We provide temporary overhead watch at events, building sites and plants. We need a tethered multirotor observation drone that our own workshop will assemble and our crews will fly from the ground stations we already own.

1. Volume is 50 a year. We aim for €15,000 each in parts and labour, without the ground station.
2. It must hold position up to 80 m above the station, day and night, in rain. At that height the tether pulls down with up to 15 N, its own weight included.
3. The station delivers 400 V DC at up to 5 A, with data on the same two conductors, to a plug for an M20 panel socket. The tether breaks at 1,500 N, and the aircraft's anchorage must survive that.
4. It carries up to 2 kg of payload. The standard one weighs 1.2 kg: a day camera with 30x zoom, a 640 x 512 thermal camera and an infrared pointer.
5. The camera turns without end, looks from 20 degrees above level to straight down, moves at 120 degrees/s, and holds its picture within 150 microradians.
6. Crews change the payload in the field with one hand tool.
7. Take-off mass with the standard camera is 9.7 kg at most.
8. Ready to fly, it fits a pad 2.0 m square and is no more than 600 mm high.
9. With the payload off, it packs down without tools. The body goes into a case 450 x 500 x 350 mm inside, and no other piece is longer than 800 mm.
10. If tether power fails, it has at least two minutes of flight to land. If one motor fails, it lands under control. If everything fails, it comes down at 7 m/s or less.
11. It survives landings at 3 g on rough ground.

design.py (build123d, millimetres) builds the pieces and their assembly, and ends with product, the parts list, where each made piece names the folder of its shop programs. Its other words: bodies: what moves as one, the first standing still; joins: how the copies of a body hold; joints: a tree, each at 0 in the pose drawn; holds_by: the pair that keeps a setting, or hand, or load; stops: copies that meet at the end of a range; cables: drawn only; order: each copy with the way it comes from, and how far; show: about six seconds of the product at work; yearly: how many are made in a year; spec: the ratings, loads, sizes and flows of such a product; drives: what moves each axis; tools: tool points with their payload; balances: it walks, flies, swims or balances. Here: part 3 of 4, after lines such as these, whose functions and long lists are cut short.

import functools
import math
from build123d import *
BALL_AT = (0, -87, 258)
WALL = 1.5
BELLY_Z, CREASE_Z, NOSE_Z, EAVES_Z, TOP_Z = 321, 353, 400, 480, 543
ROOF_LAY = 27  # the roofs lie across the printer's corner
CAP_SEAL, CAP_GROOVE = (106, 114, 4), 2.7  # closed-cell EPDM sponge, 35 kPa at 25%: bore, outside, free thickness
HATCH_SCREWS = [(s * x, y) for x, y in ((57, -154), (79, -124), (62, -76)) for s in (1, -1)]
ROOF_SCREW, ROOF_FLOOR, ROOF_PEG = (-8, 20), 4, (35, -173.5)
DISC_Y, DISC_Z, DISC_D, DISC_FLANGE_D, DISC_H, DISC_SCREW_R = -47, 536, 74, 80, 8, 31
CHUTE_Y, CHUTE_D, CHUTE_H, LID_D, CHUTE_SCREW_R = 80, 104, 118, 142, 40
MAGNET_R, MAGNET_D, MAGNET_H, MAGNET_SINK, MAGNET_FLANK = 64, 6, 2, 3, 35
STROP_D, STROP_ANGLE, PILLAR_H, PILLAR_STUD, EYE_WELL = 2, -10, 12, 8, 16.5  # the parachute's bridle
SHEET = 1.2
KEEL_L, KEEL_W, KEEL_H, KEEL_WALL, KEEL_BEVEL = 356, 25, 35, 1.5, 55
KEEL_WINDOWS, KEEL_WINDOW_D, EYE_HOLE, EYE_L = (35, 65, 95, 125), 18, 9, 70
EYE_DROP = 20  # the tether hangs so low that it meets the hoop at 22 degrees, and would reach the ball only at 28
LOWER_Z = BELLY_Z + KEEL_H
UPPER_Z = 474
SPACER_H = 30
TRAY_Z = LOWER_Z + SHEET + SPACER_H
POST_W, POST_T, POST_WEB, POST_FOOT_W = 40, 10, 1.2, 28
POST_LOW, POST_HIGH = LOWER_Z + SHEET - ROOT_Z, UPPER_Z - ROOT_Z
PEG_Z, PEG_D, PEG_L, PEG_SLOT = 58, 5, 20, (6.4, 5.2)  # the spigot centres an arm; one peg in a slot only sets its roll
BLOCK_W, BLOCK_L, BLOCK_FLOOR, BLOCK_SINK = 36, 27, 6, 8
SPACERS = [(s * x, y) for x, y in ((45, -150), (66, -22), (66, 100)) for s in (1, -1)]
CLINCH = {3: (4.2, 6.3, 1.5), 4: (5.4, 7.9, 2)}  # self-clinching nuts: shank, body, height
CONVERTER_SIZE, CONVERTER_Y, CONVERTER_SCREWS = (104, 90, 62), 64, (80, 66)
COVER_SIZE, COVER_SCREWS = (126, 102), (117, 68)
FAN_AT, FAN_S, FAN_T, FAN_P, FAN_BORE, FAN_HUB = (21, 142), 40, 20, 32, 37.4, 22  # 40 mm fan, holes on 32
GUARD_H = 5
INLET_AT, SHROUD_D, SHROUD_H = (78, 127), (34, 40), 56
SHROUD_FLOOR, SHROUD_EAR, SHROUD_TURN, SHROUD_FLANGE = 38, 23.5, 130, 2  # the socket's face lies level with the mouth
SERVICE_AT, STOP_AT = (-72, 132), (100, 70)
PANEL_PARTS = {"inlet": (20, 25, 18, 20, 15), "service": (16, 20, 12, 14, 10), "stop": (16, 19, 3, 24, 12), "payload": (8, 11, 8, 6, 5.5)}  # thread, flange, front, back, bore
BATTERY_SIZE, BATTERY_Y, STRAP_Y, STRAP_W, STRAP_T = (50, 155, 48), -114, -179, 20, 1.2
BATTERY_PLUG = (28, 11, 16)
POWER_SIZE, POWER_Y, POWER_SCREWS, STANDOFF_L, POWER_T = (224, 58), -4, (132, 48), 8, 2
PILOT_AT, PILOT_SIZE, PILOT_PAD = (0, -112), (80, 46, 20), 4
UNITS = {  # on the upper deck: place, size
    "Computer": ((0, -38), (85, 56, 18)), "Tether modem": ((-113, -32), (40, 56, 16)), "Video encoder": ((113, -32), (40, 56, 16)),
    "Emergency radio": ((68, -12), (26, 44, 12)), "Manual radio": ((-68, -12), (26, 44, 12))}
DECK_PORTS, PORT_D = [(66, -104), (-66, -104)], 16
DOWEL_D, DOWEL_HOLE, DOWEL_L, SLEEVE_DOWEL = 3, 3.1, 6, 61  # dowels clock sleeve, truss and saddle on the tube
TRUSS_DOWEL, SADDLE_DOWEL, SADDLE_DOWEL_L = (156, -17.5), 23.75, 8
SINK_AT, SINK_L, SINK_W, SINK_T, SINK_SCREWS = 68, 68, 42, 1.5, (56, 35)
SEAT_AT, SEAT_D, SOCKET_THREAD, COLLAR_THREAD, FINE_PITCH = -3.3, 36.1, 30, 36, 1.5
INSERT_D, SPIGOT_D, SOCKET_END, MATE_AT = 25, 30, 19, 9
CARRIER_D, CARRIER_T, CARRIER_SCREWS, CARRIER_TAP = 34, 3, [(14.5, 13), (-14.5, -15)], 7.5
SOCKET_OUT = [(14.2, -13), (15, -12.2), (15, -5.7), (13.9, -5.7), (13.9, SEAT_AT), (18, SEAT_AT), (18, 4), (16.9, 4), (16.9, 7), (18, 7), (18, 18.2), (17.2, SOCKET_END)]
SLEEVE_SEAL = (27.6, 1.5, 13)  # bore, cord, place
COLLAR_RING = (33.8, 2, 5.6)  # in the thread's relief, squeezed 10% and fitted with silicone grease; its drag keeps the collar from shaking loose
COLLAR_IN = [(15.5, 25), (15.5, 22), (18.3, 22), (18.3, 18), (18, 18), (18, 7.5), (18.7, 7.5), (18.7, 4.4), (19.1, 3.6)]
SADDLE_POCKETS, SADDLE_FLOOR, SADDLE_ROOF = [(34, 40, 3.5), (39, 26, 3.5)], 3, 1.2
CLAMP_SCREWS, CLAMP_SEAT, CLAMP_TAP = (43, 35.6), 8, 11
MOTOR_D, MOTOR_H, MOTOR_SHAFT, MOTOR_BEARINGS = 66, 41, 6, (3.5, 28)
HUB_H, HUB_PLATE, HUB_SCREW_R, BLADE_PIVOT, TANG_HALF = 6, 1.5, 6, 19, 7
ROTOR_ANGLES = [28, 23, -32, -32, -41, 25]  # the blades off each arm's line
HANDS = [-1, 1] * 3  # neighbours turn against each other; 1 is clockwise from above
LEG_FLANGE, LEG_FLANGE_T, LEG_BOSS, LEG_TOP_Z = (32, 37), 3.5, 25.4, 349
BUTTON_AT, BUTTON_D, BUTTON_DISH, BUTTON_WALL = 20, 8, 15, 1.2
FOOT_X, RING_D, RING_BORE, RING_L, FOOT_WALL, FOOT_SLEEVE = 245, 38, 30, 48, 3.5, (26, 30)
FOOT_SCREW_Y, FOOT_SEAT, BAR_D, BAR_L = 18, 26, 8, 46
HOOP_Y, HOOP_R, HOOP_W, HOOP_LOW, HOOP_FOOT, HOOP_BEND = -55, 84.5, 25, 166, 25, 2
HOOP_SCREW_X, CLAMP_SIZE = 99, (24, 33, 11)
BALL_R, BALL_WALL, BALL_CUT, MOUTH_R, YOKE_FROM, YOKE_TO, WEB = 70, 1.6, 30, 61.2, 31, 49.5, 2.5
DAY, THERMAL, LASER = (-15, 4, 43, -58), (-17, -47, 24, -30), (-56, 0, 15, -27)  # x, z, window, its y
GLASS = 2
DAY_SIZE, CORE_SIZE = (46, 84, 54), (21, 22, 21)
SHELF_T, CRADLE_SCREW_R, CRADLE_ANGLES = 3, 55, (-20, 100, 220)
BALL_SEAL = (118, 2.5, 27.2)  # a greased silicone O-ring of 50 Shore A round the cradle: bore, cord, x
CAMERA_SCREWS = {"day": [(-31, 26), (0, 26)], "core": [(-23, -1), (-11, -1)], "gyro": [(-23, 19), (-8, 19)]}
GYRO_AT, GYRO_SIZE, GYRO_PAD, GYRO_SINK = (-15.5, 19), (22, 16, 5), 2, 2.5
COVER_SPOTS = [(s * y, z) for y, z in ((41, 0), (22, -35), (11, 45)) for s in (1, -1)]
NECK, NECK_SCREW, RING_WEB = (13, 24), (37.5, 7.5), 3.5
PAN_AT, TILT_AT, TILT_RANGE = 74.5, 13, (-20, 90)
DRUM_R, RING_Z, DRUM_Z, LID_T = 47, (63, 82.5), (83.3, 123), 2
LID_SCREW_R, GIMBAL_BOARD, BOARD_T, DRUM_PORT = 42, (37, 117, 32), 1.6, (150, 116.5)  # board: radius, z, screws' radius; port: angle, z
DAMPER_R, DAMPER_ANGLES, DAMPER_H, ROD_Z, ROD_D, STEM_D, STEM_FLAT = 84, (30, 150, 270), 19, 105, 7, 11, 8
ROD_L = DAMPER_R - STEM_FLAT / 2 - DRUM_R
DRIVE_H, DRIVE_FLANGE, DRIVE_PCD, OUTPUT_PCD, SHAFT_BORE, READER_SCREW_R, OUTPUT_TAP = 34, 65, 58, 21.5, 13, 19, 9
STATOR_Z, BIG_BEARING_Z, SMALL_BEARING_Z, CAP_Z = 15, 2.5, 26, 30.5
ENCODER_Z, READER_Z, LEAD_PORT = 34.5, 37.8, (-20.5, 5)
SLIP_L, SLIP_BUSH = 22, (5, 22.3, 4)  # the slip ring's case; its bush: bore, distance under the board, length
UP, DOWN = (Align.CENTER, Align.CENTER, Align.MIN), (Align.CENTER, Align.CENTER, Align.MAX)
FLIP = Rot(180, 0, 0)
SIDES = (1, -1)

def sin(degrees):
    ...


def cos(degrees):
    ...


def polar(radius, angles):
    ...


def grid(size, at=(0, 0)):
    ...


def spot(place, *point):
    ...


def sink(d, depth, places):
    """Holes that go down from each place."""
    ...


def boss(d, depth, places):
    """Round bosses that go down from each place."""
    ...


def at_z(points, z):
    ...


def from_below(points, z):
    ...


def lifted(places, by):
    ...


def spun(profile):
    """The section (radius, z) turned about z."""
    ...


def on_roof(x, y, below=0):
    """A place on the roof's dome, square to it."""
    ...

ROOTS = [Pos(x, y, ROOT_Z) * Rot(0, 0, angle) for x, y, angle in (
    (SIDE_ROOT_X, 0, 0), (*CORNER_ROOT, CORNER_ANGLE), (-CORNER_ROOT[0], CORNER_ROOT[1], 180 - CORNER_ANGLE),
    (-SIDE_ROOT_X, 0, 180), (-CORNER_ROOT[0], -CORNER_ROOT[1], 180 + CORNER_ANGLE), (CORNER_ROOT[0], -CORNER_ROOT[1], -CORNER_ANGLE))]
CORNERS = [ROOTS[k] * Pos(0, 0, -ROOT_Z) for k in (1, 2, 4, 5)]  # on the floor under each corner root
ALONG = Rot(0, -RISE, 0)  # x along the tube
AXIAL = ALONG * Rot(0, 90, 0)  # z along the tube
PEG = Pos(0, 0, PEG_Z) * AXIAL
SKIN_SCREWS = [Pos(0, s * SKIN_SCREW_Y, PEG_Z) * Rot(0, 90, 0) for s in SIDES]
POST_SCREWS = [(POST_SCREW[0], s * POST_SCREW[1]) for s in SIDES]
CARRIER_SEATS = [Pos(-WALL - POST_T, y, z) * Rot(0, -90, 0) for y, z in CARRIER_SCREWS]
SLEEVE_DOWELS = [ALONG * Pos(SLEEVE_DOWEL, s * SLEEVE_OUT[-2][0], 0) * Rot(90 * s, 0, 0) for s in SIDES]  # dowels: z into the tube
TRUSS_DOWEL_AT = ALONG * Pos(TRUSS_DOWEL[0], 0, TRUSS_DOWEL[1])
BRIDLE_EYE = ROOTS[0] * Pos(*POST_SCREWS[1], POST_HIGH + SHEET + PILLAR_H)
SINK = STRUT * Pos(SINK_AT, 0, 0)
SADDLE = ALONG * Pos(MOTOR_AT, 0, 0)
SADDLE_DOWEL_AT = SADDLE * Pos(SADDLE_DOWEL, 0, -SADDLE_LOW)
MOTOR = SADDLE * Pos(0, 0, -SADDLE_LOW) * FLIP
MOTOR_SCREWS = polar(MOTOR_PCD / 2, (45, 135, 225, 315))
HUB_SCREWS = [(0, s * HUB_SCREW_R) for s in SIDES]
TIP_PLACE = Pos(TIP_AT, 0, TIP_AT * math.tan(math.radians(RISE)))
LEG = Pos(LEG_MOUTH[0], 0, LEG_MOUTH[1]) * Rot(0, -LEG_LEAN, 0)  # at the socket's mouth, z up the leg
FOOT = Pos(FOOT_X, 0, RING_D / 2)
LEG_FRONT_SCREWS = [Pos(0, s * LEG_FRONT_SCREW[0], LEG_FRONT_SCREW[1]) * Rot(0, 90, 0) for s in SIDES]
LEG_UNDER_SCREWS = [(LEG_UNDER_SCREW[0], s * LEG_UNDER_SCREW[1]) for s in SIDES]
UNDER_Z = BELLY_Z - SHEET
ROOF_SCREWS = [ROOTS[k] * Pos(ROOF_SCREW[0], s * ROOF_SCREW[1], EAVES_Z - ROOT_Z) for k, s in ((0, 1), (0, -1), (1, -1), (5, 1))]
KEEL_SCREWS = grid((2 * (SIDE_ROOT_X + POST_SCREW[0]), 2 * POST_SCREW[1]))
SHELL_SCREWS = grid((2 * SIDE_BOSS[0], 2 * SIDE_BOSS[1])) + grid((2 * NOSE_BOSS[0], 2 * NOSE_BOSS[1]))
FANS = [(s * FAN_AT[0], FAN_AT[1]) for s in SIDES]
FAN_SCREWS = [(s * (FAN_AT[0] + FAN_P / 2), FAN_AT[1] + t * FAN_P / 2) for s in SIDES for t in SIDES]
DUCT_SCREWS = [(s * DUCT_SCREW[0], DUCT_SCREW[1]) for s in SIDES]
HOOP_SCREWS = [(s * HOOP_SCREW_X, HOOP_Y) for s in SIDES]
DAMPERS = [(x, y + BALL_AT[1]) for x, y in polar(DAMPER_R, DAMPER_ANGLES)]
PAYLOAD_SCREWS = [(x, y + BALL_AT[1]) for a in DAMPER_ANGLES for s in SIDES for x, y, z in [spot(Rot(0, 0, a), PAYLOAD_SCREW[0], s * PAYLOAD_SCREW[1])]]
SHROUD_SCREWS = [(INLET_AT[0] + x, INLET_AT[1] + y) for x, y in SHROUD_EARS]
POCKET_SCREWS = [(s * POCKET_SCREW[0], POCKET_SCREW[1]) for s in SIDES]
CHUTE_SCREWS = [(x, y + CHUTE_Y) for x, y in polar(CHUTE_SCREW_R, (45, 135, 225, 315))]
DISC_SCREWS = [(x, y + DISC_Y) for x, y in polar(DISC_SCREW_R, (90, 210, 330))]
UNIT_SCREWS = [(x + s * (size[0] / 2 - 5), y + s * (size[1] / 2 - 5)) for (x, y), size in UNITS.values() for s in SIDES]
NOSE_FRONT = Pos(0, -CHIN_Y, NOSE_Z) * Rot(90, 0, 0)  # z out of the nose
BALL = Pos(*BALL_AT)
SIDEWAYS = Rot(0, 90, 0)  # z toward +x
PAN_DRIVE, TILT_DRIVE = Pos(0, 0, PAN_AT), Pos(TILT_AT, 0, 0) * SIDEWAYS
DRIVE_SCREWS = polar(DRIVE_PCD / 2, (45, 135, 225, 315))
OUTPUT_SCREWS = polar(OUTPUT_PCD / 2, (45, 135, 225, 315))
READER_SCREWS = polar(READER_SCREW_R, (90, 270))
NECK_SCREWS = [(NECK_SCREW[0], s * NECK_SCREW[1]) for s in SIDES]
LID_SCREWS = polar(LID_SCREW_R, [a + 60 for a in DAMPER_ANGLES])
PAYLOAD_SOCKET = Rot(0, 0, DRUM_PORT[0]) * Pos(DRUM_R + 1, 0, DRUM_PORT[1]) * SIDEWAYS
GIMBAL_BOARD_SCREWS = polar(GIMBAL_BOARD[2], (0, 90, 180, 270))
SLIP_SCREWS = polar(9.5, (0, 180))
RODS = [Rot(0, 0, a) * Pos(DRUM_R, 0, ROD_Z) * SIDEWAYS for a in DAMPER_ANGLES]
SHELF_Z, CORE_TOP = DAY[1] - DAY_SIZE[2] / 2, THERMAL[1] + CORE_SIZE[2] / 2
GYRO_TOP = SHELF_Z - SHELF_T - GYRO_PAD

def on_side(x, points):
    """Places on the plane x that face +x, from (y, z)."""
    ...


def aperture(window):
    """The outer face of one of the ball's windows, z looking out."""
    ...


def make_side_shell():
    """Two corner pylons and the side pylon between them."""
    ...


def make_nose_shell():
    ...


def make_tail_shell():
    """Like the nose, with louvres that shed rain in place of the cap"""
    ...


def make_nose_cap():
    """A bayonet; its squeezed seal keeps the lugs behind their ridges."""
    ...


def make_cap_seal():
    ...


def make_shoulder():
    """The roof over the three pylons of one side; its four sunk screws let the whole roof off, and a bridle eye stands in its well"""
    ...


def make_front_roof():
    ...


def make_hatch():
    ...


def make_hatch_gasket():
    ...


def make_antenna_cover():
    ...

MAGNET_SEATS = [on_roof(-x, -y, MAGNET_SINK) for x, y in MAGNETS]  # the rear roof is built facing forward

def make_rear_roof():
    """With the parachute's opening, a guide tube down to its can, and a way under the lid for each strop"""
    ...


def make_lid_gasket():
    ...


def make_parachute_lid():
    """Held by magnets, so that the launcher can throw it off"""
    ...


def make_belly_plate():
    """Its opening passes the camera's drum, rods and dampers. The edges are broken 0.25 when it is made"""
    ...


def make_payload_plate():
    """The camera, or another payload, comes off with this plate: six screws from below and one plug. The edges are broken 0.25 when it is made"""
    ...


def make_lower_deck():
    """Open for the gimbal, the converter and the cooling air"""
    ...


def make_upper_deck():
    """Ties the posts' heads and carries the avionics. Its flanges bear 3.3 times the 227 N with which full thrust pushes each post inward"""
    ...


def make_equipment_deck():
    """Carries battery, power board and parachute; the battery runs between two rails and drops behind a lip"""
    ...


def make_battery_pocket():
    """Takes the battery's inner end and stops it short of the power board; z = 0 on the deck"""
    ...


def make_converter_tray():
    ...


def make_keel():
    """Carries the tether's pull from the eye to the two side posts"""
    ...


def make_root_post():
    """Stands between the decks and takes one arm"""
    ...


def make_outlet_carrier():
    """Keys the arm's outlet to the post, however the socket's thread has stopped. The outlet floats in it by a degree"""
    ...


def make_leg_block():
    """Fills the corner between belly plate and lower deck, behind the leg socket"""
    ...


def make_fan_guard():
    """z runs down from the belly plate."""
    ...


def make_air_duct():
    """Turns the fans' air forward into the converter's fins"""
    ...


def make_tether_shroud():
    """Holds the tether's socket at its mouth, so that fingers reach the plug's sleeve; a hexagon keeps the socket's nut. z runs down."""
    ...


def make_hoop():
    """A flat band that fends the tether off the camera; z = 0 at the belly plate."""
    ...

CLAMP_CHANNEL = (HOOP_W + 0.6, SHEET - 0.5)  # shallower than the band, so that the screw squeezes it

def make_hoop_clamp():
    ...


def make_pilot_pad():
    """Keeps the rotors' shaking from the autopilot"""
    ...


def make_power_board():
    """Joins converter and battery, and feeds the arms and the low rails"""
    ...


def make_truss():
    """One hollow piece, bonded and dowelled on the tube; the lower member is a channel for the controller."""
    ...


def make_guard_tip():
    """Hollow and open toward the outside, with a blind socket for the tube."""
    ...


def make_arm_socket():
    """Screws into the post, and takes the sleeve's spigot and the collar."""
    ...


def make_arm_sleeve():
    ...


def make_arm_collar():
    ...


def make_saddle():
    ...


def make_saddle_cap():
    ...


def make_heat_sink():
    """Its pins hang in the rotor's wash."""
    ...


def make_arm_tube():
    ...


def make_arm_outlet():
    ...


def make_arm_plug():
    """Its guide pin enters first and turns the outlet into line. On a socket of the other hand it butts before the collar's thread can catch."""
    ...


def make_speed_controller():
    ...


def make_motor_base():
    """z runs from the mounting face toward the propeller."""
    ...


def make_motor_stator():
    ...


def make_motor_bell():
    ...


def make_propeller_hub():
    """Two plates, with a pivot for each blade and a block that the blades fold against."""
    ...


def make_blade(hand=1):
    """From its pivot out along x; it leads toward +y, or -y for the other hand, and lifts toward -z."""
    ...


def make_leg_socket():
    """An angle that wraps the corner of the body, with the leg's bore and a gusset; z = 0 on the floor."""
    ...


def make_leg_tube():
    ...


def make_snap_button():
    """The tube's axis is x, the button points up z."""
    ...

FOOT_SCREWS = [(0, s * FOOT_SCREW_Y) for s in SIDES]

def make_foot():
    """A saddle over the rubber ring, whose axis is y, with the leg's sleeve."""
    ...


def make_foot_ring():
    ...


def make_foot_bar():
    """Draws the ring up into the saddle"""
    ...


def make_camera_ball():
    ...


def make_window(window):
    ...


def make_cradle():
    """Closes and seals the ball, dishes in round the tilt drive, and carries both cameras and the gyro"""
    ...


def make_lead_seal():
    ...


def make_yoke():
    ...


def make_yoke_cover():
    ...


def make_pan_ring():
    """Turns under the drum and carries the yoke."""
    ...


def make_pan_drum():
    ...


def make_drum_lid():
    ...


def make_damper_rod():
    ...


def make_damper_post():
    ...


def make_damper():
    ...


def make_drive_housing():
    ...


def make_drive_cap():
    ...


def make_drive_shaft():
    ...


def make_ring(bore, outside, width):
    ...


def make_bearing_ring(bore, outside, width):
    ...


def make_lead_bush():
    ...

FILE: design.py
def make_torque_stator():
    with BuildPart() as stator:
        spun([(17.5, 0), (18.8, 0), (18.8, -3), (19.8, -4), (22.4, -4), (23.4, -3), (23.4, 0), (25, 0), (25, 8), (23.4, 8), (23.4, 11), (22.4, 12), (19.8, 12), (18.8, 11), (18.8, 8), (17.5, 8)])
        with Locations((0, 0, 4)), PolarLocations(17.5, 18):
            Box(2.4, 1.2, 8, mode=Mode.SUBTRACT)
    return stator.part


def make_torque_rotor():
    with BuildPart() as rotor:
        spun([(13, -2), (16.9, -2), (16.9, 10), (13, 10)])
        with Locations((0, 0, 4)), PolarLocations(16.9, 20):
            Box(4.2, 0.5, 12, mode=Mode.SUBTRACT)
    return rotor.part


def make_wave_washer():
    def wave(radius):
        return Edge.make_spline([(radius * cos(a), radius * sin(a), 0.55 + 0.55 * cos(3 * a)) for a in range(0, 360, 10)], periodic=True)

    with BuildPart() as washer:
        extrude(Face.make_surface_from_curves(wave(10.7), wave(12.8)), amount=0.3, dir=(0, 0, 1))
    return washer.part


def make_encoder_reader():
    with BuildPart() as reader:
        with BuildSketch(Plane.XY.offset(READER_Z)):
            Circle(22)
            Circle(7.5, mode=Mode.SUBTRACT)
            with Locations((LEAD_PORT[0], 0)):
                Circle(4, mode=Mode.SUBTRACT)
        extrude(amount=1.2)
        boss(5, READER_Z - DRIVE_H, at_z(READER_SCREWS, READER_Z))
        sink(2.2, 6, at_z(READER_SCREWS, READER_Z + 1.2))
    return reader.part


def make_slip_ring_case():
    with BuildPart() as case:
        boss(24, 2.5, [Pos()])
        boss(12, SLIP_L, [Pos()])
        sink(2, 2.5, at_z(SLIP_SCREWS, 0))
        sink(5.1, 8, [Pos(0, 0, -SLIP_L) * FLIP])
    return case.part


def make_slip_ring_rotor():
    """Turned by a soft bush in the shaft, so that it floats."""
    d, below, length = SLIP_BUSH
    with BuildPart() as rotor:
        boss(d, below + length - SLIP_L + 8, [Pos(0, 0, 8 - SLIP_L)])
    return rotor.part


def make_gimbal_board():
    """Drives both camera axes"""
    with BuildPart() as board:
        Cylinder(GIMBAL_BOARD[0], BOARD_T, align=UP)
        sink(2.7, BOARD_T, at_z(GIMBAL_BOARD_SCREWS, BOARD_T))
        sink(2.2, BOARD_T, at_z(SLIP_SCREWS, BOARD_T))
        sink(6, BOARD_T, [Pos(0, 0, BOARD_T)])
    return board.part

def make_day_camera():
    with BuildPart() as camera:
        with Locations((DAY[0], 0, DAY[1])):
            Box(*DAY_SIZE)
        chamfer(camera.edges().filter_by(Axis.Y), 3)
        boss(40, 6, [Pos(DAY[0], -DAY_SIZE[1] / 2 - 6, DAY[1]) * Rot(90, 0, 0)])
        sink(2, 5, from_below(CAMERA_SCREWS["day"], SHELF_Z))
    return camera.part


def make_thermal_camera():
    with BuildPart() as camera:
        with Locations((THERMAL[0], -1, THERMAL[1])):
            Box(*CORE_SIZE)
        boss(19, 13, [Pos(THERMAL[0], -25, THERMAL[1]) * Rot(90, 0, 0)])
        sink(2, 4, at_z(CAMERA_SCREWS["core"], CORE_TOP))
    return camera.part


def make_gyro():
    with BuildPart() as gyro:
        with Locations((*GYRO_AT, GYRO_TOP)):
            Box(*GYRO_SIZE, align=DOWN)
        fillet(gyro.edges().filter_by(Axis.Z), 1.5)
        sink(2, 4.3, at_z(CAMERA_SCREWS["gyro"], GYRO_TOP))
    return gyro.part


def make_laser():
    with BuildPart() as laser:
        boss(12, 24, [Pos(0, 0, -GLASS - 1)])
    return laser.part


# ======================================================================== bought units in the body
def make_unit(size, screws=()):
    """A cased unit with a row of sockets on each side; it stands on z = 0 and has tapped holes below."""
    with BuildPart() as unit:
        Box(*size, align=UP)
        fillet(unit.edges().filter_by(Axis.Z), 3)
        with Locations(*[(0, s * size[1] / 2, size[2] / 2) for s in SIDES]):
            Box(size[0] * 0.75, 3, 5, mode=Mode.SUBTRACT)
        with Locations(*[(s * size[0] / 2, 0, size[2] / 2) for s in SIDES]):
            Box(3, size[1] * 0.6, 5, mode=Mode.SUBTRACT)
        if screws:
            sink(3, 6, from_below(screws, 0))
    return unit.part


def unit_screws(size):
    return [(s * (size[0] / 2 - 5), s * (size[1] / 2 - 5)) for s in SIDES]


def make_screwed_unit(name):
    return make_unit(UNITS[name][1], unit_screws(UNITS[name][1]))


def make_converter():
    length, width, height = CONVERTER_SIZE
    with BuildPart() as converter:
        Box(*CONVERTER_SIZE, align=UP)
        fillet(converter.edges().filter_by(Axis.Z), 4)
        with Locations((0, 0, height)), GridLocations(7, 0, 12, 1):  # fins, along the air's way
            Box(4.5, width, 22, align=DOWN, mode=Mode.SUBTRACT)
        sink(3, 7, from_below(grid(CONVERTER_SCREWS), 0))
    return converter.part


def make_battery():
    """Pulling the harness's plug, right behind the nose cap, isolates it; that plug is drawn as part of it"""
    length, height = BATTERY_SIZE[1:]
    with BuildPart() as battery:
        Box(*BATTERY_SIZE, align=UP)
        fillet(battery.edges().filter_by(Axis.Y), 3)
        with Locations((0, -length / 2, height / 2)):
            Box(*BATTERY_PLUG, align=(Align.CENTER, Align.MAX, Align.MAX))
    return battery.part


def make_strap():
    width, height = BATTERY_SIZE[0], BATTERY_SIZE[2] + SHEET
    with BuildPart() as strap:
        with BuildSketch(Plane.XZ):
            with Locations((0, height / 2)):
                RectangleRounded(width + 2 * STRAP_T, height + 2 * STRAP_T, STRAP_T + 0.5)
                Rectangle(width, height, mode=Mode.SUBTRACT)
        extrude(amount=STRAP_W / 2, both=True)
    return strap.part


def make_parachute():
    r = CHUTE_D / 2
    with BuildPart() as can:
        spun([(0, 0), (r - 2, 0), (r - 2, 10), (r - 3, 10), (r - 3, CHUTE_H - 8), (r, CHUTE_H - 8), (r, CHUTE_H - 2), (r - 2, CHUTE_H), (0, CHUTE_H)])
        sink(3, 7, from_below([(x, y - CHUTE_Y) for x, y in CHUTE_SCREWS], 0))
    return can.part


def make_antenna():
    with BuildPart() as antenna:
        Box(38, 38, 2, align=UP)
        Box(25, 25, 6, align=UP)
    return antenna.part


def make_fan():
    with BuildPart() as fan:
        with BuildSketch():
            RectangleRounded(FAN_S, FAN_S, 3.4)
            Circle(FAN_BORE / 2, mode=Mode.SUBTRACT)
            with Locations(*grid((FAN_P, FAN_P))):
                Circle(1.65, mode=Mode.SUBTRACT)
        extrude(amount=FAN_T)
        boss(FAN_HUB, FAN_T - 1, [Pos(0, 0, FAN_T)])
        with Locations((0, 0, FAN_T)), PolarLocations(15, 3, start_angle=90):  # struts
            Box(9, 3.8, 2.5, align=DOWN)
        with Locations((0, 0, 9)), PolarLocations(14, 7):  # blades
            Box(7.2, 1, 13, rotation=(40, 0, 0))
    return fan.part


def make_panel_part(thread, flange, front, back, bore):
    """A threaded barrel in a panel; z = 0 under its flange, which lies outside."""
    with BuildPart() as part:
        boss(thread, front + back, [Pos(0, 0, front)])
        boss(flange, 2, [Pos(0, 0, 2)])
        sink(bore, front - 1.5, [Pos(0, 0, front)])
    return part.part


def make_eye_bolt():
    with BuildPart() as bolt:
        spun([(0, -EYE_L), (3.2, -EYE_L), (4, 0.8 - EYE_L), (4, 0), (10, 0), (10, 3), (2.5, 7), (0, 7)])
        with Locations((0, 0, 18)):
            Torus(14, 4, rotation=(90, 0, 0))
    return bolt.part


def make_bridle_eye():
    with BuildPart() as eye:
        spun([(0, -6), (1.6, -6), (2, -5.6), (2, 0), (6, 0), (6, 1.5), (1.5, 3.5), (0, 3.5)])
        with Locations((0, 0, 8.5)):
            Torus(6, 1.75, rotation=(90, 0, 0))
    return eye.part


def make_bridle_pillar():
    with BuildPart() as pillar:
        with BuildSketch():
            RegularPolygon(3.5, 6, major_radius=False)
        extrude(amount=-PILLAR_H)
        boss(4, PILLAR_STUD, [Pos(0, 0, -PILLAR_H)])
        sink(4, 8, [Pos()])
    return pillar.part


# ======================================================================== standard parts
def screw(d, length, head, socket):
    with BuildPart() as part:
        spun([(0, -length), (0.38 * d, -length), (d / 2, 0.12 * d - length), (d / 2, 0), *head, (0, head[-1][1])])
        with BuildSketch(Plane.XY.offset(head[-1][1])):
            RegularPolygon(socket / 2, 6, major_radius=False)
        extrude(amount=-0.55 * head[-1][1], mode=Mode.SUBTRACT)
    return part.part


def make_cap_screw(d, length):
    r, key = {2: (1.9, 1.5), 3: (2.75, 2.5), 4: (3.5, 3)}[d]
    return screw(d, length, [(r, 0), (r, 0.9 * d), (0.9 * r, d)], key)


def make_button_screw(d, length):
    r, h, key = {3: (2.85, 1.65, 2), 4: (3.8, 2.2, 2.5)}[d]
    return screw(d, length, [(r, 0), (r, 0.15 * h), (0.9 * r, 0.4 * h), (0.68 * r, 0.76 * h), (0.44 * r, h)], key)


def make_tapping_screw(d, length):
    r, h = 0.95 * d, 0.83 * d
    with BuildPart() as part:
        spun([(0, -length), (0.1 * d, -length), (d / 2, 0.8 * d - length), (d / 2, 0), (r, 0), (r, 0.58 * h), (0.66 * r, h), (0, h)])
        with Locations((0, 0, h)), PolarLocations(0, 2, angular_range=180):
            Box(r, 0.2 * d, 0.5 * h, align=DOWN, mode=Mode.SUBTRACT)
    return part.part


def make_thumb_screw():
    with BuildPart() as part:
        spun([(0, -16), (1.6, -16), (2, -15.6), (2, 0), (7.6, 0), (8, 0.4), (8, 3.1), (7.6, 3.5), (0, 3.5)])
        with Locations((0, 0, 1.75)), PolarLocations(8, 30):
            Box(0.6, 0.6, 3.5, rotation=(0, 0, 45), mode=Mode.SUBTRACT)
    return part.part


def make_nut(d, flats, height, collar=0):
    with BuildPart() as nut:
        with BuildSketch():
            RegularPolygon(flats / 2, 6, major_radius=False)
        extrude(amount=height)
        if collar:
            Cylinder(0.46 * flats, height + collar, align=UP)
        sink(d, height + collar, [Pos(0, 0, height + collar)])
    return nut.part


def make_insert(d, length):
    with BuildPart() as insert:
        boss(d + 1, length, [Pos()])
        sink(d, length, [Pos()])
    return insert.part


def make_clinch_nut(d):
    shank, body, height = CLINCH[d]
    with BuildPart() as nut:
        spun([(d / 2, -0.9), (shank / 2, -0.9), (shank / 2, 0), (body / 2, 0), (body / 2, height), (d / 2, height)])
    return nut.part


def make_pin(d, length):
    with BuildPart() as pin:
        Cylinder(d / 2, length, align=UP)
        chamfer(pin.edges().filter_by(GeomType.CIRCLE), min(0.5, length / 15))
    return pin.part


def make_o_ring(bore, cord):
    with BuildPart() as ring:
        Torus((bore + cord) / 2, cord / 2)
    return ring.part


def make_grommet():
    with BuildPart() as grommet:
        spun([(6, -1.5), (10, -1.5), (10, 0), (PORT_D / 2, 0), (PORT_D / 2, SHEET), (10, SHEET), (10, SHEET + 1.5), (6, SHEET + 1.5)])
    return grommet.part


# ======================================================================== assembly
def on(frames, *places):
    """The same places on each of several links."""
    return [frame * place for frame in frames for place in places]


def copies(piece, places):
    return [place * piece for place in places]


ABOUT = Rot(0, 0, 180)
UNLAY = Rot(-ROOF_LAY, 0, 0)
ROTORS = [root * MOTOR * Rot(0, 0, angle) for root, angle in zip(ROOTS, ROTOR_ANGLES)]
CONNECTORS = [root * AXIAL * Rot(0, 0, 90 + 90 * hand) for root, hand in zip(ROOTS, HANDS)]  # half a turn apart, so that an arm only mates where its hand belongs
BLADES = [Rot(0, 0, a) * Pos(BLADE_PIVOT, 0, MOTOR_H + HUB_H / 2) for a in (0, 180)]
DRIVES = [BALL * PAN_DRIVE, BALL * TILT_DRIVE]
NOSE_CAP = NOSE_FRONT * Pos(0, 0, 0.5)
HATCH_SEATS = [on_roof(x, y) for x, y in HATCH_SCREWS]
TRAY_TOP, UPPER_TOP, POWER_Z = TRAY_Z + SHEET, UPPER_Z + SHEET, TRAY_Z + STANDOFF_L
POWER_POSTS, TRAY_SCREWS = grid(POWER_SCREWS, (0, POWER_Y)), grid(COVER_SCREWS, (0, CONVERTER_Y))
DAMPER_POSTS = [Pos(x, y, UNDER_Z + DAMPER_H) * Rot(0, 0, a) for (x, y), a in zip(DAMPERS, DAMPER_ANGLES)]
INLET = Pos(*INLET_AT, UNDER_Z - SHROUD_FLOOR) * FLIP
BRIDLE_EYES = on([Pos(), ABOUT], BRIDLE_EYE)
DECK_SCREWS = [place for k, root in enumerate(ROOTS) for place in on([root], *at_z(POST_SCREWS[:2 - (k % 3 == 0)], POST_HIGH + SHEET))]  # on the side posts a pillar stands for the second
CLAMP_Z = UNDER_Z - SHEET + CLAMP_CHANNEL[1]

if __name__ == "__main__":
    blades = {hand: make_blade(hand) for hand in SIDES}
    assembly = Compound(children=[
        Pos(0, 0, LOWER_Z) * make_lower_deck(),  # Lower deck-1
        Pos(0, 0, UPPER_Z) * make_upper_deck(),  # Upper deck-1
        Pos(0, 0, TRAY_Z) * make_equipment_deck(),  # Equipment deck-1
        Pos(0, 0, UNDER_Z) * make_belly_plate(),  # Belly plate-1
        Pos(0, 0, BELLY_Z + KEEL_H / 2) * make_keel(),  # Keel-1
        Pos(0, 0, BELLY_Z + KEEL_WALL) * make_ring(8.4, 20, KEEL_H - 2 * KEEL_WALL),  # Keel sleeve-1
        *copies(make_button_screw(4, 12), from_below(KEEL_SCREWS, LOWER_Z - KEEL_WALL)),  # Keel screw
        Pos(0, 0, UNDER_Z - EYE_DROP) * make_ring(8.4, 20, EYE_DROP),  # Eye spacer-1
        Pos(0, 0, UNDER_Z - EYE_DROP) * FLIP * make_eye_bolt(),  # Tether eye-1
        Pos(0, 0, LOWER_Z + SHEET) * make_ring(8.4, 16, 1.6),  # Eye washer-1
        Pos(0, 0, LOWER_Z + SHEET + 1.6) * make_nut(8, 13, 6.8),  # Eye nut-1
        *copies(make_root_post(), ROOTS),  # Root post
        *copies(make_button_screw(4, 10), DECK_SCREWS),  # Post screw
        *copies(make_bridle_pillar(), BRIDLE_EYES),  # Bridle pillar
        *copies(make_bridle_eye(), BRIDLE_EYES),  # Bridle eye
        *copies(make_leg_block(), lifted(CORNERS, BELLY_Z)),  # Leg block
        *copies(make_cap_screw(4, 35), on(CORNERS, *from_below(POST_SCREWS, BELLY_Z + BLOCK_SINK))),  # Block bolt
        *copies(make_nut(3, 5.5, SPACER_H), at_z(SPACERS, LOWER_Z + SHEET)),  # Spacer
        *copies(make_button_screw(3, 8), from_below(SPACERS, LOWER_Z) + at_z(SPACERS, TRAY_TOP)),  # Spacer screw

        *copies(make_side_shell(), [Pos(), ABOUT]),  # Side shell
        Pos() * make_nose_shell(),  # Nose shell-1
        ABOUT * make_tail_shell(),  # Tail shell-1
        *copies(make_insert(3, 5), from_below(SHELL_SCREWS, BELLY_Z)),  # Shell insert
        *copies(make_button_screw(3, 8), from_below(SHELL_SCREWS, UNDER_Z)),  # Shell screw
        *copies(make_button_screw(3, 10), on(ROOTS, *SKIN_SCREWS)),  # Skin screw
        *copies(make_shoulder(), [Pos(), ABOUT]),  # Shoulder
        UNLAY * make_front_roof(),  # Front roof-1
        ABOUT * UNLAY * make_rear_roof(),  # Rear roof-1
        *copies(make_insert(3, 4), on([Pos(), ABOUT], *ROOF_SCREWS)),  # Roof insert
        *copies(make_button_screw(3, 8), on([Pos(), ABOUT], *lifted(ROOF_SCREWS, ROOF_FLOOR))),  # Roof screw
        Pos() * make_hatch(),  # Hatch-1
        Pos() * make_hatch_gasket(),  # Hatch gasket-1
        *copies(make_insert(3, 5), lifted(HATCH_SEATS, -WALL - 0.2)),  # Hatch insert
        *copies(make_button_screw(3, 6), HATCH_SEATS),  # Hatch screw
        Pos(0, DISC_Y, DISC_Z) * make_antenna(),  # Satellite antenna-1
        Pos(0, DISC_Y, DISC_Z) * make_antenna_cover(),  # Antenna cover-1
        *copies(make_tapping_screw(2.2, 6.5), from_below(DISC_SCREWS, DISC_Z - 2)),  # Antenna screw
        ABOUT * make_parachute_lid(),  # Parachute lid-1
        ABOUT * make_lid_gasket(),  # Lid gasket-1
        *copies(make_pin(MAGNET_D, MAGNET_H), on([ABOUT], *lifted(MAGNET_SEATS, -MAGNET_H), *MAGNET_SEATS)),  # Magnet
        NOSE_CAP * make_nose_cap(),  # Nose cap-1
        NOSE_CAP * Pos(0, 0, CAP_GROOVE - CAP_SEAL[2]) * make_cap_seal(),  # Cap seal-1

        Pos(0, CONVERTER_Y, UNDER_Z - SHEET) * make_converter_tray(),  # Converter tray-1
        Pos(0, CONVERTER_Y, UNDER_Z) * make_converter(),  # Converter-1
        *copies(make_button_screw(3, 6), from_below(grid(CONVERTER_SCREWS, (0, CONVERTER_Y)) + TRAY_SCREWS, UNDER_Z - SHEET)),  # Tray screw
        *copies(make_clinch_nut(3), at_z(TRAY_SCREWS, BELLY_Z)),  # Tray nut
        *copies(make_fan(), at_z(FANS, BELLY_Z)),  # Fan
        Pos() * make_air_duct(),  # Air duct-1
        *copies(make_tapping_screw(2.2, 6.5), from_below(DUCT_SCREWS, LOWER_Z)),  # Duct screw
        Pos(0, FAN_AT[1], UNDER_Z) * FLIP * make_fan_guard(),  # Fan guard-1
        *copies(make_tapping_screw(4.2, 16), from_below(FAN_SCREWS, UNDER_Z - GUARD_H)),  # Fan screw
        Pos(*INLET_AT, UNDER_Z) * FLIP * make_tether_shroud(),  # Tether shroud-1
        *copies(make_button_screw(3, 6), from_below(SHROUD_SCREWS, UNDER_Z - SHROUD_FLANGE)),  # Shroud screw
        *copies(make_clinch_nut(3), at_z(SHROUD_SCREWS, BELLY_Z)),  # Shroud nut
        INLET * make_panel_part(*PANEL_PARTS["inlet"]),  # Tether socket-1
        INLET * Pos(0, 0, -SHROUD_FLANGE) * FLIP * make_nut(20, 24, 3),  # Tether socket nut-1
        Pos(*SERVICE_AT, UNDER_Z) * FLIP * make_panel_part(*PANEL_PARTS["service"]),  # Service socket-1
        Pos(*STOP_AT, UNDER_Z) * FLIP * make_panel_part(*PANEL_PARTS["stop"]),  # Stop button-1
        *copies(make_nut(16, 19, 2.8), at_z([SERVICE_AT, STOP_AT], BELLY_Z)),  # Panel nut
        Pos(0, HOOP_Y, UNDER_Z) * make_hoop(),  # Hoop-1
        *copies(make_hoop_clamp(), at_z(HOOP_SCREWS, CLAMP_Z)),  # Hoop clamp
        *copies(make_thumb_screw(), from_below(HOOP_SCREWS, CLAMP_Z - CLAMP_SIZE[2])),  # Thumb screw
        *copies(make_clinch_nut(4), at_z(HOOP_SCREWS, BELLY_Z)),  # Hoop nut

        Pos(0, BATTERY_Y, TRAY_TOP) * make_battery(),  # Battery-1
        Pos(0, STRAP_Y, TRAY_Z) * make_strap(),  # Battery strap-1
        Pos(0, 0, TRAY_TOP) * make_battery_pocket(),  # Battery pocket-1
        *copies(make_tapping_screw(2.2, 6.5), from_below(POCKET_SCREWS, TRAY_Z)),  # Pocket screw
        *copies(make_ring(3, 4.2, STANDOFF_L), at_z(POWER_POSTS, TRAY_Z)),  # Standoff
        Pos(0, POWER_Y, POWER_Z) * make_power_board(),  # Power board-1
        *copies(make_button_screw(3, 6), at_z(POWER_POSTS, POWER_Z + POWER_T)),  # Board screw
        Pos(0, CHUTE_Y, TRAY_TOP) * make_parachute(),  # Parachute-1
        *copies(make_button_screw(3, 6), from_below(CHUTE_SCREWS, TRAY_Z)),  # Parachute screw
        Pos(*PILOT_AT, UPPER_TOP) * make_pilot_pad(),  # Autopilot pad-1
        Pos(*PILOT_AT, UPPER_TOP + PILOT_PAD) * make_unit(PILOT_SIZE),  # Autopilot-1
        Pos(*UNITS["Computer"][0], UPPER_TOP) * make_screwed_unit("Computer"),  # Computer-1
        Pos(*UNITS["Tether modem"][0], UPPER_TOP) * make_screwed_unit("Tether modem"),  # Tether modem-1
        Pos(*UNITS["Video encoder"][0], UPPER_TOP) * make_screwed_unit("Video encoder"),  # Video encoder-1
        Pos(*UNITS["Emergency radio"][0], UPPER_TOP) * make_screwed_unit("Emergency radio"),  # Emergency radio-1
        Pos(*UNITS["Manual radio"][0], UPPER_TOP) * make_screwed_unit("Manual radio"),  # Manual radio-1
        *copies(make_button_screw(3, 6), from_below(UNIT_SCREWS, UPPER_Z)),  # Unit screw
        *copies(make_grommet(), at_z(DECK_PORTS, UPPER_Z) + at_z([INLET_AT], UNDER_Z)),  # Grommet

        *copies(make_arm_socket(), on(ROOTS, AXIAL)),  # Arm socket
        *copies(make_arm_outlet(), CONNECTORS),  # Arm outlet
        *copies(make_outlet_carrier(), ROOTS),  # Outlet carrier
        *copies(make_button_screw(3, 8), on(ROOTS, *lifted(CARRIER_SEATS, CARRIER_T))),  # Carrier screw
        *copies(make_truss(), ROOTS),  # Truss
        *copies(make_pin(PEG_D, PEG_L), on(ROOTS, PEG * Pos(0, 0, -PEG_L / 2))),  # Peg
        *copies(make_pin(DOWEL_D, DOWEL_L), on(ROOTS, TRUSS_DOWEL_AT)),  # Truss dowel
        *copies(make_pin(DOWEL_D, DOWEL_L), on(ROOTS, *SLEEVE_DOWELS)),  # Sleeve dowel
        *copies(make_pin(DOWEL_D, SADDLE_DOWEL_L), on(ROOTS, SADDLE_DOWEL_AT)),  # Saddle dowel
        *copies(make_arm_sleeve(), on(ROOTS, AXIAL)),  # Arm sleeve
        *copies(make_arm_collar(), on(ROOTS, AXIAL)),  # Arm collar
        *copies(make_arm_plug(), CONNECTORS),  # Arm plug
        *copies(make_o_ring(*SLEEVE_SEAL[:2]), on(ROOTS, AXIAL * Pos(0, 0, SLEEVE_SEAL[2]))),  # Arm seal
        *copies(make_o_ring(*COLLAR_RING[:2]), on(ROOTS, AXIAL * Pos(0, 0, COLLAR_RING[2]))),  # Collar ring
        *copies(make_arm_tube(), on(ROOTS, ALONG)),  # Arm tube
        *copies(make_guard_tip(), on(ROOTS, TIP_PLACE)),  # Guard tip
        *copies(make_heat_sink(), on(ROOTS, SINK)),  # Heat sink
        *copies(make_speed_controller(), on(ROOTS, SINK * Pos(0, 0, SINK_T))),  # Speed controller
        *copies(make_tapping_screw(2.9, 9.5), on(ROOTS, *on([SINK], *from_below(grid(SINK_SCREWS), 0)))),  # Sink screw
        *copies(make_saddle(), on(ROOTS, SADDLE)),  # Saddle
        *copies(make_saddle_cap(), on(ROOTS, SADDLE * FLIP)),  # Saddle cap
        *copies(make_cap_screw(3, 16), on(ROOTS, *on([SADDLE], *at_z(grid(CLAMP_SCREWS), CLAMP_SEAT)))),  # Clamp screw
        *copies(make_button_screw(3, 8), on(ROOTS, *on([MOTOR], *from_below(MOTOR_SCREWS, -SADDLE_FLOOR)))),  # Motor screw
        *copies(make_motor_base(), on(ROOTS, MOTOR)),  # Motor base
        *copies(make_motor_stator(), on(ROOTS, MOTOR)),  # Motor stator
        *copies(make_ring(MOTOR_SHAFT, 15, 5), on(ROOTS, *lifted([MOTOR], MOTOR_BEARINGS[0]), *lifted([MOTOR], MOTOR_BEARINGS[1]))),  # Motor bearing
        *copies(make_motor_bell(), ROTORS),  # Motor bell
        *copies(make_propeller_hub(), lifted(ROTORS, MOTOR_H)),  # Propeller hub
        *copies(make_button_screw(3, 10), on(ROTORS, *at_z(HUB_SCREWS, MOTOR_H + HUB_H))),  # Hub screw
        *copies(blades[1], on(ROTORS[1::2], *BLADES)),  # Clockwise blade
        *copies(blades[-1], on(ROTORS[0::2], *BLADES)),  # Anticlockwise blade

        *copies(make_leg_socket(), CORNERS),  # Leg socket
        *copies(make_button_screw(4, 12), on(CORNERS, *lifted(LEG_FRONT_SCREWS, LEG_FLANGE_T))),  # Socket front screw
        *copies(make_button_screw(4, 10), on(CORNERS, *from_below(LEG_UNDER_SCREWS, UNDER_Z - LEG_FLANGE_T))),  # Socket under screw
        *copies(make_leg_tube(), on(CORNERS, LEG)),  # Leg tube
        *copies(make_snap_button(), on(CORNERS, LEG * Pos(0, 0, BUTTON_AT) * SIDEWAYS * ABOUT)),  # Snap button
        *copies(make_foot(), on(CORNERS, FOOT)),  # Foot
        *copies(make_foot_ring(), on(CORNERS, FOOT)),  # Foot ring
        *copies(make_foot_bar(), on(CORNERS, FOOT * Pos(0, 0, (RING_BORE - BAR_D) / 2))),  # Foot bar
        *copies(make_cap_screw(3, 16), on(CORNERS, *on([FOOT], *at_z(FOOT_SCREWS, FOOT_SEAT)))),  # Foot screw

        Pos(*BALL_AT[:2], UNDER_Z - SHEET) * make_payload_plate(),  # Payload plate-1
        *copies(make_button_screw(3, 6), from_below(PAYLOAD_SCREWS, UNDER_Z - SHEET)),  # Payload screw
        *copies(make_clinch_nut(3), at_z(PAYLOAD_SCREWS, BELLY_Z)),  # Payload nut
        BALL * PAYLOAD_SOCKET * make_panel_part(*PANEL_PARTS["payload"]),  # Payload socket-1
        *copies(make_damper(), at_z(DAMPERS, UNDER_Z)),  # Damper
        *copies(make_nut(4, 7, 3.2, 1.8), from_below(DAMPERS, UNDER_Z - SHEET)),  # Damper nut
        *copies(make_damper_post(), DAMPER_POSTS),  # Damper post
        *copies(make_damper_rod(), on([BALL], *RODS)),  # Damper rod
        *copies(make_insert(4, 8), on([BALL], *RODS)),  # Rod insert
        *copies(make_button_screw(4, 16), on([BALL], *lifted(RODS, ROD_L + STEM_FLAT))),  # Rod screw
        BALL * make_pan_drum(),  # Pan drum-1
        BALL * Pos(0, 0, DRUM_Z[1]) * make_drum_lid(),  # Drum lid-1
        *copies(make_tapping_screw(2.2, 6.5), on([BALL], *at_z(LID_SCREWS, DRUM_Z[1] + LID_T))),  # Lid screw
        BALL * Pos(0, 0, GIMBAL_BOARD[1]) * make_gimbal_board(),  # Gimbal board-1
        *copies(make_tapping_screw(2.2, 6.5), on([BALL], *at_z(GIMBAL_BOARD_SCREWS, GIMBAL_BOARD[1] + BOARD_T))),  # Gimbal board screw
        BALL * Pos(0, 0, GIMBAL_BOARD[1]) * make_slip_ring_case(),  # Slip ring case-1
        BALL * Pos(0, 0, GIMBAL_BOARD[1]) * make_slip_ring_rotor(),  # Slip ring rotor-1
        BALL * Pos(0, 0, GIMBAL_BOARD[1] - SLIP_BUSH[1]) * FLIP * make_ring(SLIP_BUSH[0], SHAFT_BORE, SLIP_BUSH[2]),  # Slip ring bush-1
        *copies(make_cap_screw(2, 4), on([BALL], *at_z(SLIP_SCREWS, GIMBAL_BOARD[1] + BOARD_T))),  # Slip ring screw
        *copies(make_drive_housing(), DRIVES),  # Drive housing

        *copies(make_drive_cap(), DRIVES),  # Drive cap
        *copies(make_lead_bush(), on(DRIVES, Pos(LEAD_PORT[0], 0, DRIVE_H))),  # Lead bush
        *copies(make_drive_shaft(), DRIVES),  # Drive shaft
        *copies(make_torque_stator(), lifted(DRIVES, STATOR_Z)),  # Torque stator
        *copies(make_torque_rotor(), lifted(DRIVES, STATOR_Z)),  # Torque rotor
        *copies(make_bearing_ring(30, 33.6, 7), lifted(DRIVES, BIG_BEARING_Z)),  # Output bearing inner ring
        *copies(make_bearing_ring(33.6, 42, 7), lifted(DRIVES, BIG_BEARING_Z)),  # Output bearing outer ring
        *copies(make_bearing_ring(17, 19.9, 5), lifted(DRIVES, SMALL_BEARING_Z)),  # Tail bearing inner ring
        *copies(make_bearing_ring(19.9, 26, 5), lifted(DRIVES, SMALL_BEARING_Z)),  # Tail bearing outer ring
        *copies(make_wave_washer(), lifted(DRIVES, SMALL_BEARING_Z + 5)),  # Wave washer
        *copies(make_ring(16.03, 29, 2.5), lifted(DRIVES, ENCODER_Z)),  # Encoder ring
        *copies(make_encoder_reader(), DRIVES),  # Encoder reader
        *copies(make_cap_screw(2, 8), on(DRIVES, *at_z(READER_SCREWS, READER_Z + 1.2))),  # Reader screw
        *copies(make_button_screw(3, 10), on(DRIVES, *at_z(DRIVE_SCREWS, DRIVE_H + WEB))),  # Drive screw
        *copies(make_button_screw(3, 8), on(DRIVES[:1], *from_below(OUTPUT_SCREWS, -WEB)) + on(DRIVES[1:], *from_below(OUTPUT_SCREWS, -SHELF_T))),  # Output screw
        BALL * make_pan_ring(),  # Pan ring-1
        BALL * make_yoke(),  # Yoke-1
        *copies(make_insert(3, 5), on([BALL], *at_z(NECK_SCREWS, PAN_AT - RING_WEB))),  # Neck insert
        *copies(make_button_screw(3, 8), on([BALL], *at_z(NECK_SCREWS, PAN_AT))),  # Neck screw
        BALL * make_yoke_cover(),  # Yoke cover-1
        *copies(make_tapping_screw(2.2, 6.5), on([BALL], *on_side(YOKE_TO + 2, COVER_SPOTS))),  # Cover screw
        BALL * make_cradle(),  # Cradle-1
        BALL * Pos(BALL_SEAL[2], 0, 0) * SIDEWAYS * make_o_ring(*BALL_SEAL[:2]),  # Ball seal-1
        BALL * TILT_DRIVE * make_lead_seal(),  # Lead seal-1
        BALL * make_camera_ball(),  # Camera ball-1
        *copies(make_tapping_screw(2.2, 6.5), on([BALL], *on_side(BALL_CUT - WEB + 2, polar(CRADLE_SCREW_R, CRADLE_ANGLES)))),  # Cradle screw
        BALL * make_day_camera(),  # Day camera-1
        *copies(make_cap_screw(2, 6), on([BALL], *from_below(CAMERA_SCREWS["day"], SHELF_Z - SHELF_T))),  # Day camera screw
        BALL * make_thermal_camera(),  # Thermal camera-1
        *copies(make_cap_screw(2, 8), on([BALL], *at_z(CAMERA_SCREWS["core"], SHELF_Z - 8.5))),  # Thermal camera screw
        BALL * make_gyro(),  # Gyro-1
        *copies(make_cap_screw(2, 6), on([BALL], *at_z(CAMERA_SCREWS["gyro"], SHELF_Z - GYRO_SINK))),  # Gyro screw
        BALL * aperture(LASER) * make_laser(),  # Laser pointer-1
        BALL * aperture(DAY) * make_window(DAY),  # Day window-1
        BALL * aperture(THERMAL) * make_window(THERMAL),  # Thermal window-1
        BALL * aperture(LASER) * make_window(LASER),  # Laser window-1
    ])


# ======================================================================== product
def ids(name, count=1, link=0):
    """A piece's copies on one link: the arms, legs and drives each take count of them in turn."""
    return [f"{name}-{link * count + n + 1}" for n in range(count)]


def way(place, *along):
    return [round(v, 5) + 0 for v in spot(place, *(along or (0, 0, 1))) - place.position]


def xyz(place, *point):
    return [round(v, 3) + 0 for v in spot(place, *(point or (0, 0, 0)))]


def made(names, material, finish, **more):
    return {name: {"folder": name.lower().replace(" ", "_"), "material": material, "finish": finish, **more} for name in names}


def bought(name, grams, finish="black plastic", **more):
    return {"bought": name, "grams": grams, "finish": finish, **more}


def standard(size, *names, finish="blackened steel"):
    return {name: {"bought": size, "finish": finish} for name in names}


def thread(d, pitch, z0, z1, male=False, at=Pos()):
    return {"male": male, "d": d, "pitch": pitch, "from": xyz(at, 0, 0, z0), "to": xyz(at, 0, 0, z1)}


def tapped(points, z0, z1, d=3):
    return [thread(d, {2: 0.4, 3: 0.5}[d], z0, z1, at=Pos(x, y)) for x, y in points]


def panel_part(name, key, grams):
    d, flange, front, back, bore = PANEL_PARTS[key]
    return bought(name, grams, "steel", threads=[thread(d, 1.5, 0, -back, True)])


def put(names, toward=(0, 0, 1), travel=30, **more):
    return {"put": [names] if isinstance(names, str) else names, "from": list(toward), "travel": travel, **more}


def each(names, places, travel=25):
    """One step for each copy, along the z of its own place."""
    return [put(name, way(place), travel) for name, place in zip(names, places)]


def group(name, first, *steps):
    return {"group": name, "steps": [{"put": [first] if isinstance(first, str) else first}, *steps]}


def joined(kind, names, others):
    """Each of names to one of others, in turn."""
    others = [others] if isinstance(others, str) else others
    return [[name, others[k * len(others) // len(names)], kind] for k, name in enumerate(names)]


GREY, ALLOY, SHEET_ALLOY, BLACK = "#b3b6bb paint", "aluminium 6061-T6", "aluminium 5052-H32", "#1c1c1e paint"
OUTRUNNER = "brushless outrunner motor 300 rpm/V 1000 W 22.2 V, sensorless"
PROPELLER = "folding propeller 516 x 185, three of each hand"
TORQUE_MOTOR = "frameless torque motor 50 x 8, 24 V, 0.25 N m, peak 0.55 N m at 2 A"
OUTPUT_BEARING, SLIP_RING = "thin section bearing 30 x 42 x 7, radial, 2.9 kN", "capsule slip ring 12 mm, 18 ways 2 A"
ENCODER, ARM_CONNECTOR = "absolute magnetic ring encoder 19 bit 3.3 V", "keyed connector insert with guide pin, 2 x 60 A and 3 signals"
BELOW, RIGHT, LEFT, AHEAD, BEHIND = (0, 0, -1), (1, 0, 0), (-1, 0, 0), (0, -1, 0), (0, 1, 0)
ARMS, LEGS = range(len(ROOTS)), range(len(CORNERS))
SHELL_INSERTS = {"Side shell-1": (1, 2), "Side shell-2": (3, 4), "Tail shell-1": (5, 7), "Nose shell-1": (6, 8)}

PIECES = {
    **made(["Side shell", "Nose shell", "Tail shell", "Shoulder", "Front roof", "Rear roof", "Hatch", "Antenna cover", "Parachute lid", "Nose cap", "Fan guard",
            "Tether shroud", "Hoop clamp", "Truss", "Guard tip", "Leg socket", "Pan drum", "Drum lid", "Pan ring", "Yoke", "Yoke cover", "Cradle", "Camera ball"], "PA12", GREY),
    **made(["Foot", "Air duct", "Battery pocket", "Outlet carrier"], "PA12", BLACK),
    **made(["Belly plate", "Payload plate", "Converter tray"], ALLOY, GREY),
    **made(["Lower deck", "Keel", "Leg block", "Arm sleeve", "Damper rod", "Damper post", "Drive housing", "Drive cap", "Drive shaft"], ALLOY, "aluminium"),
    **made(["Hoop", "Upper deck", "Equipment deck"], SHEET_ALLOY, "aluminium"),
    **made(["Saddle", "Saddle cap", "Heat sink", "Foot bar"], ALLOY, "black anodised"),
    **made(["Root post"], ALLOY, "aluminium", threads=[thread(SOCKET_THREAD, FINE_PITCH, SEAT_AT, -WALL - POST_T, at=AXIAL)]),
    **made(["Arm socket"], ALLOY, "aluminium", threads=[thread(SOCKET_THREAD, FINE_PITCH, SOCKET_OUT[2][1], SOCKET_OUT[0][1], True), thread(COLLAR_THREAD, FINE_PITCH, SOCKET_OUT[9][1], SOCKET_END, True)]),
    **made(["Arm collar"], ALLOY, "aluminium", threads=[thread(COLLAR_THREAD, FINE_PITCH, COLLAR_IN[5][1], COLLAR_IN[4][1])]),
    **made(["Foot ring"], "rubber EPDM", "black rubber"),
    **made(["Autopilot pad", "Cap seal"], "foam", "black foam"),
    **made(["Power board", "Gimbal board"], "FR4", "green"),

    "Arm tube": bought("woven carbon tube 28 x 26, cut, drilled and slotted by its maker", 85, "#303032 plastic", material="carbon fibre"),
    "Leg tube": bought("woven carbon tube 20 x 18, cut and drilled by its maker", 33, "#303032 plastic", material="carbon fibre"),
    "Motor base": bought(OUTRUNNER, 38, BLACK, threads=tapped(MOTOR_SCREWS, 0, 5.5)),
    "Motor stator": bought(OUTRUNNER, 108, "copper"),
    "Motor bearing": bought(OUTRUNNER, 4, "steel"),
    "Motor bell": bought(OUTRUNNER, 76, BLACK, threads=tapped(HUB_SCREWS, MOTOR_H, MOTOR_H - 6)),
    "Propeller hub": bought(PROPELLER, 12, BLACK),
    "Clockwise blade": bought(PROPELLER, 23, "#9a9b9e plastic"),
    "Anticlockwise blade": bought(PROPELLER, 23, "#9a9b9e plastic"),
    "Speed controller": bought("brushless speed controller 22.2 V 40 A, peak 60 A, opto-isolated 600 Hz input and telemetry, sealed", 35),
    "Arm outlet": bought(f"female {ARM_CONNECTOR}", 11),
    "Arm plug": bought(f"male {ARM_CONNECTOR}", 9),
    "Converter": bought("DC converter 400 V to 25 V 2000 W, reinforced isolation, with input fuse, inrush limiter and data coupler", 900, "aluminium", threads=tapped(grid(CONVERTER_SCREWS), 0, 7)),
    "Battery": bought("lithium polymer pack 6S 22.2 V 5 Ah 45 C 5000 W, with 200 A fuse, protection, balancer, thermistor, SMBus gauge and a keyed socket for 160 A (300 A for 10 s) and 3 signals", 750, "blue plastic"),
    "Battery strap": bought("hook-and-loop strap 20 wide", 5, "black fabric", material="fabric"),
    "Parachute": bought("parachute 6 m2 in a spring launcher, 5 V trigger with its own cell and free-fall sensor", 650, "orange plastic", threads=tapped([(x, y - CHUTE_Y) for x, y in CHUTE_SCREWS], 0, 7)),
    "Autopilot": bought("autopilot 5 V 3 W, two supply inputs, redundant inertial sensors and flight recorder", 70),
    **{name: bought(rating, grams, threads=tapped(unit_screws(UNITS[name][1]), 0, 6)) for name, rating, grams in (
        ("Computer", "companion computer 5 V 8 W with Ethernet switch", 90), ("Tether modem", "power-line modem 200 Mbit/s 12 V 3 W", 40), ("Video encoder", "video encoder H.264 12 V 4 W", 40),
        ("Emergency radio", "radio 433 MHz 10 mW 5 V, with a latching stop output", 15), ("Manual radio", "radio 2.4 GHz 100 mW 5 V", 15))},
    "Satellite antenna": bought("three-constellation satellite receiver with patch antenna and compass 5 V", 22, "white plastic"),
    "Fan": bought("fan 40 x 20, 12 V 3 W", 28),
    "Tether socket": panel_part("push-pull panel socket M20, 2 poles 500 V 8 A, shrouded", "inlet", 24),
    "Service socket": panel_part("panel socket M12 D-coded Ethernet, M16 barrel", "service", 16),
    "Stop button": panel_part("latching push switch 16 mm, normally open, 24 V 1 A", "stop", 15),
    "Payload socket": bought("panel socket M8, 6 poles 30 V 2 A", 3, "steel"),
    "Tether socket nut": bought("thin panel nut M20x1.5, hexagon 24, 3 thick, brass", 4.5, "brass", threads=[thread(20, 1.5, 0, 3)]),
    "Panel nut": bought("thin panel nut M16x1.5, hexagon 19, 2.8 thick, brass", 2.6, "brass", threads=[thread(16, 1.5, 0, 2.8)]),
    "Tether eye": bought("stainless shouldered eye screw M8 x 70, proof load 2.8 kN, 2 kN at 45 degrees", 70, "steel", threads=[thread(8, 1.25, 25 - EYE_L, -EYE_L, True)]),
    "Eye spacer": bought("aluminium round spacer M8 x 20, plain, outside 20", 14, "aluminium"),
    "Eye washer": bought("stainless plain washer M8, 16 x 1.6", 1.8, "steel"),
    "Eye nut": bought("stainless nut M8, hexagon 13, 6.8 high", 5.2, "steel", threads=[thread(8, 1.25, 0, 6.8)]),
    "Bridle eye": bought("stainless shouldered eye screw M4 x 6, proof load 1.2 kN, nylon patch", 5, "steel", threads=[thread(4, 0.7, 0, -6, True)]),
    "Bridle pillar": bought("stainless hexagon spacer M4 x 12, male and female", 4, "steel", threads=[thread(4, 0.7, 0, -8), thread(4, 0.7, -PILLAR_H, -PILLAR_H - PILLAR_STUD, True)]),
    "Keel sleeve": bought("aluminium round spacer M8 x 32, plain, outside 20", 22.4, "aluminium"),
    "Thumb screw": bought("knurled thumb screw M4 x 16, low head, nylon patch", 7, "steel", threads=[thread(4, 0.7, 0, -16, True)]),
    "Spacer": bought("aluminium hexagon spacer M3 x 30, tapped through", 1.7, "aluminium", threads=[thread(3, 0.5, 0, SPACER_H)]),
    "Snap button": bought("spring steel snap button 8 mm for 20 mm tube", 6.5, "steel", material="spring steel", flexible=True),
    "Hatch gasket": bought("self-adhesive soft EPDM foam tape 3 x 3", 0.6, "black foam", material="foam"),
    "Lid gasket": bought("self-adhesive semi-closed-cell EPDM foam tape 3 x 3, 5 kPa at 50%", 0.4, "black foam", material="foam"),
    "Grommet": bought("open grommet 12 x 16 x 1.2", 1, "black rubber", material="rubber EPDM"),
    "Damper": bought("conical silicone damper 20 x 19 with two M4 studs", 6, "#d9dcdf rubber", threads=[thread(4, 0.7, 0, -7, True), thread(4, 0.7, DAMPER_H, DAMPER_H + 6, True)]),
    "Torque stator": bought(TORQUE_MOTOR, 83, "copper"),
    "Torque rotor": bought(TORQUE_MOTOR, 32.5, "steel"),
    "Output bearing inner ring": bought(OUTPUT_BEARING, 9, "steel"),
    "Output bearing outer ring": bought(OUTPUT_BEARING, 15, "steel"),
    "Wave washer": bought("wave spring washer for a 26 bearing, 0.3 thick, 2.5 free", 0.4, "blackened steel", material="spring steel", flexible=True),
    "Lead bush": bought("nylon cable bush 3.6 x 5 x 6", 0.1, material="PA6"),
    "Encoder ring": bought(ENCODER, 6, "steel"),
    "Encoder reader": bought(ENCODER, 4, "green plastic"),
    "Slip ring case": bought(SLIP_RING, 8, threads=tapped(SLIP_SCREWS, 0, -2.5, 2)),
    "Slip ring rotor": bought(SLIP_RING, 2),
    "Slip ring bush": bought("soft silicone bush 5 x 13 x 4", 0.5, "#d9dcdf rubber", material="silicone"),
    "Ball seal": {"bought": "ORING 118x2.5", "finish": "#d9dcdf rubber", "material": "silicone"},
    "Lead seal": bought("slit silicone cable plug for a 1.2 lead in a 10 hole", 0.6, "#d9dcdf rubber", material="silicone"),
    "Day camera": bought("camera block 1080p, 30 x zoom, 12 V 4 W, with interface board: CAN, second video input, 12 V outlets", 255, threads=tapped(CAMERA_SCREWS["day"], SHELF_Z, SHELF_Z + 5, 2)),
    "Thermal camera": bought("thermal camera core 640 x 512 with 19 mm lens, 12 V 1 W", 45, threads=tapped(CAMERA_SCREWS["core"], CORE_TOP, CORE_TOP - 4, 2)),
    "Gyro": bought("inertial sensor module, three rate gyros and three accelerometers, 1 kHz on CAN, 12 V", 4, threads=tapped(CAMERA_SCREWS["gyro"], GYRO_TOP, GYRO_TOP - 4.3, 2)),
    "Laser pointer": bought("laser module 12 mm, 850 nm, 12 V", 9, "brass"),
    "Day window": bought("coated glass window 43 x 2", 7, "#10131f plastic", material="glass"),
    "Thermal window": bought("germanium window 24 x 2", 5, "#151515 plastic", material="glass"),
    "Laser window": bought("infrared glass window 15 x 2", 1, "#151515 plastic", material="glass"),
    **standard("BEARING 6803", "Tail bearing inner ring", "Tail bearing outer ring", finish="steel"),
    **standard("ORING 27.6x1.5", "Arm seal", finish="black rubber"), **standard("ORING 33.8x2", "Collar ring", finish="black rubber"),
    **standard("ISO2338 5x20", "Peg", finish="steel"), **standard("MAGNET 6x2", "Magnet", finish="steel"),
    **standard("ISO2338 3x6", "Truss dowel", "Sleeve dowel"), **standard("ISO2338 3x8", "Saddle dowel"),
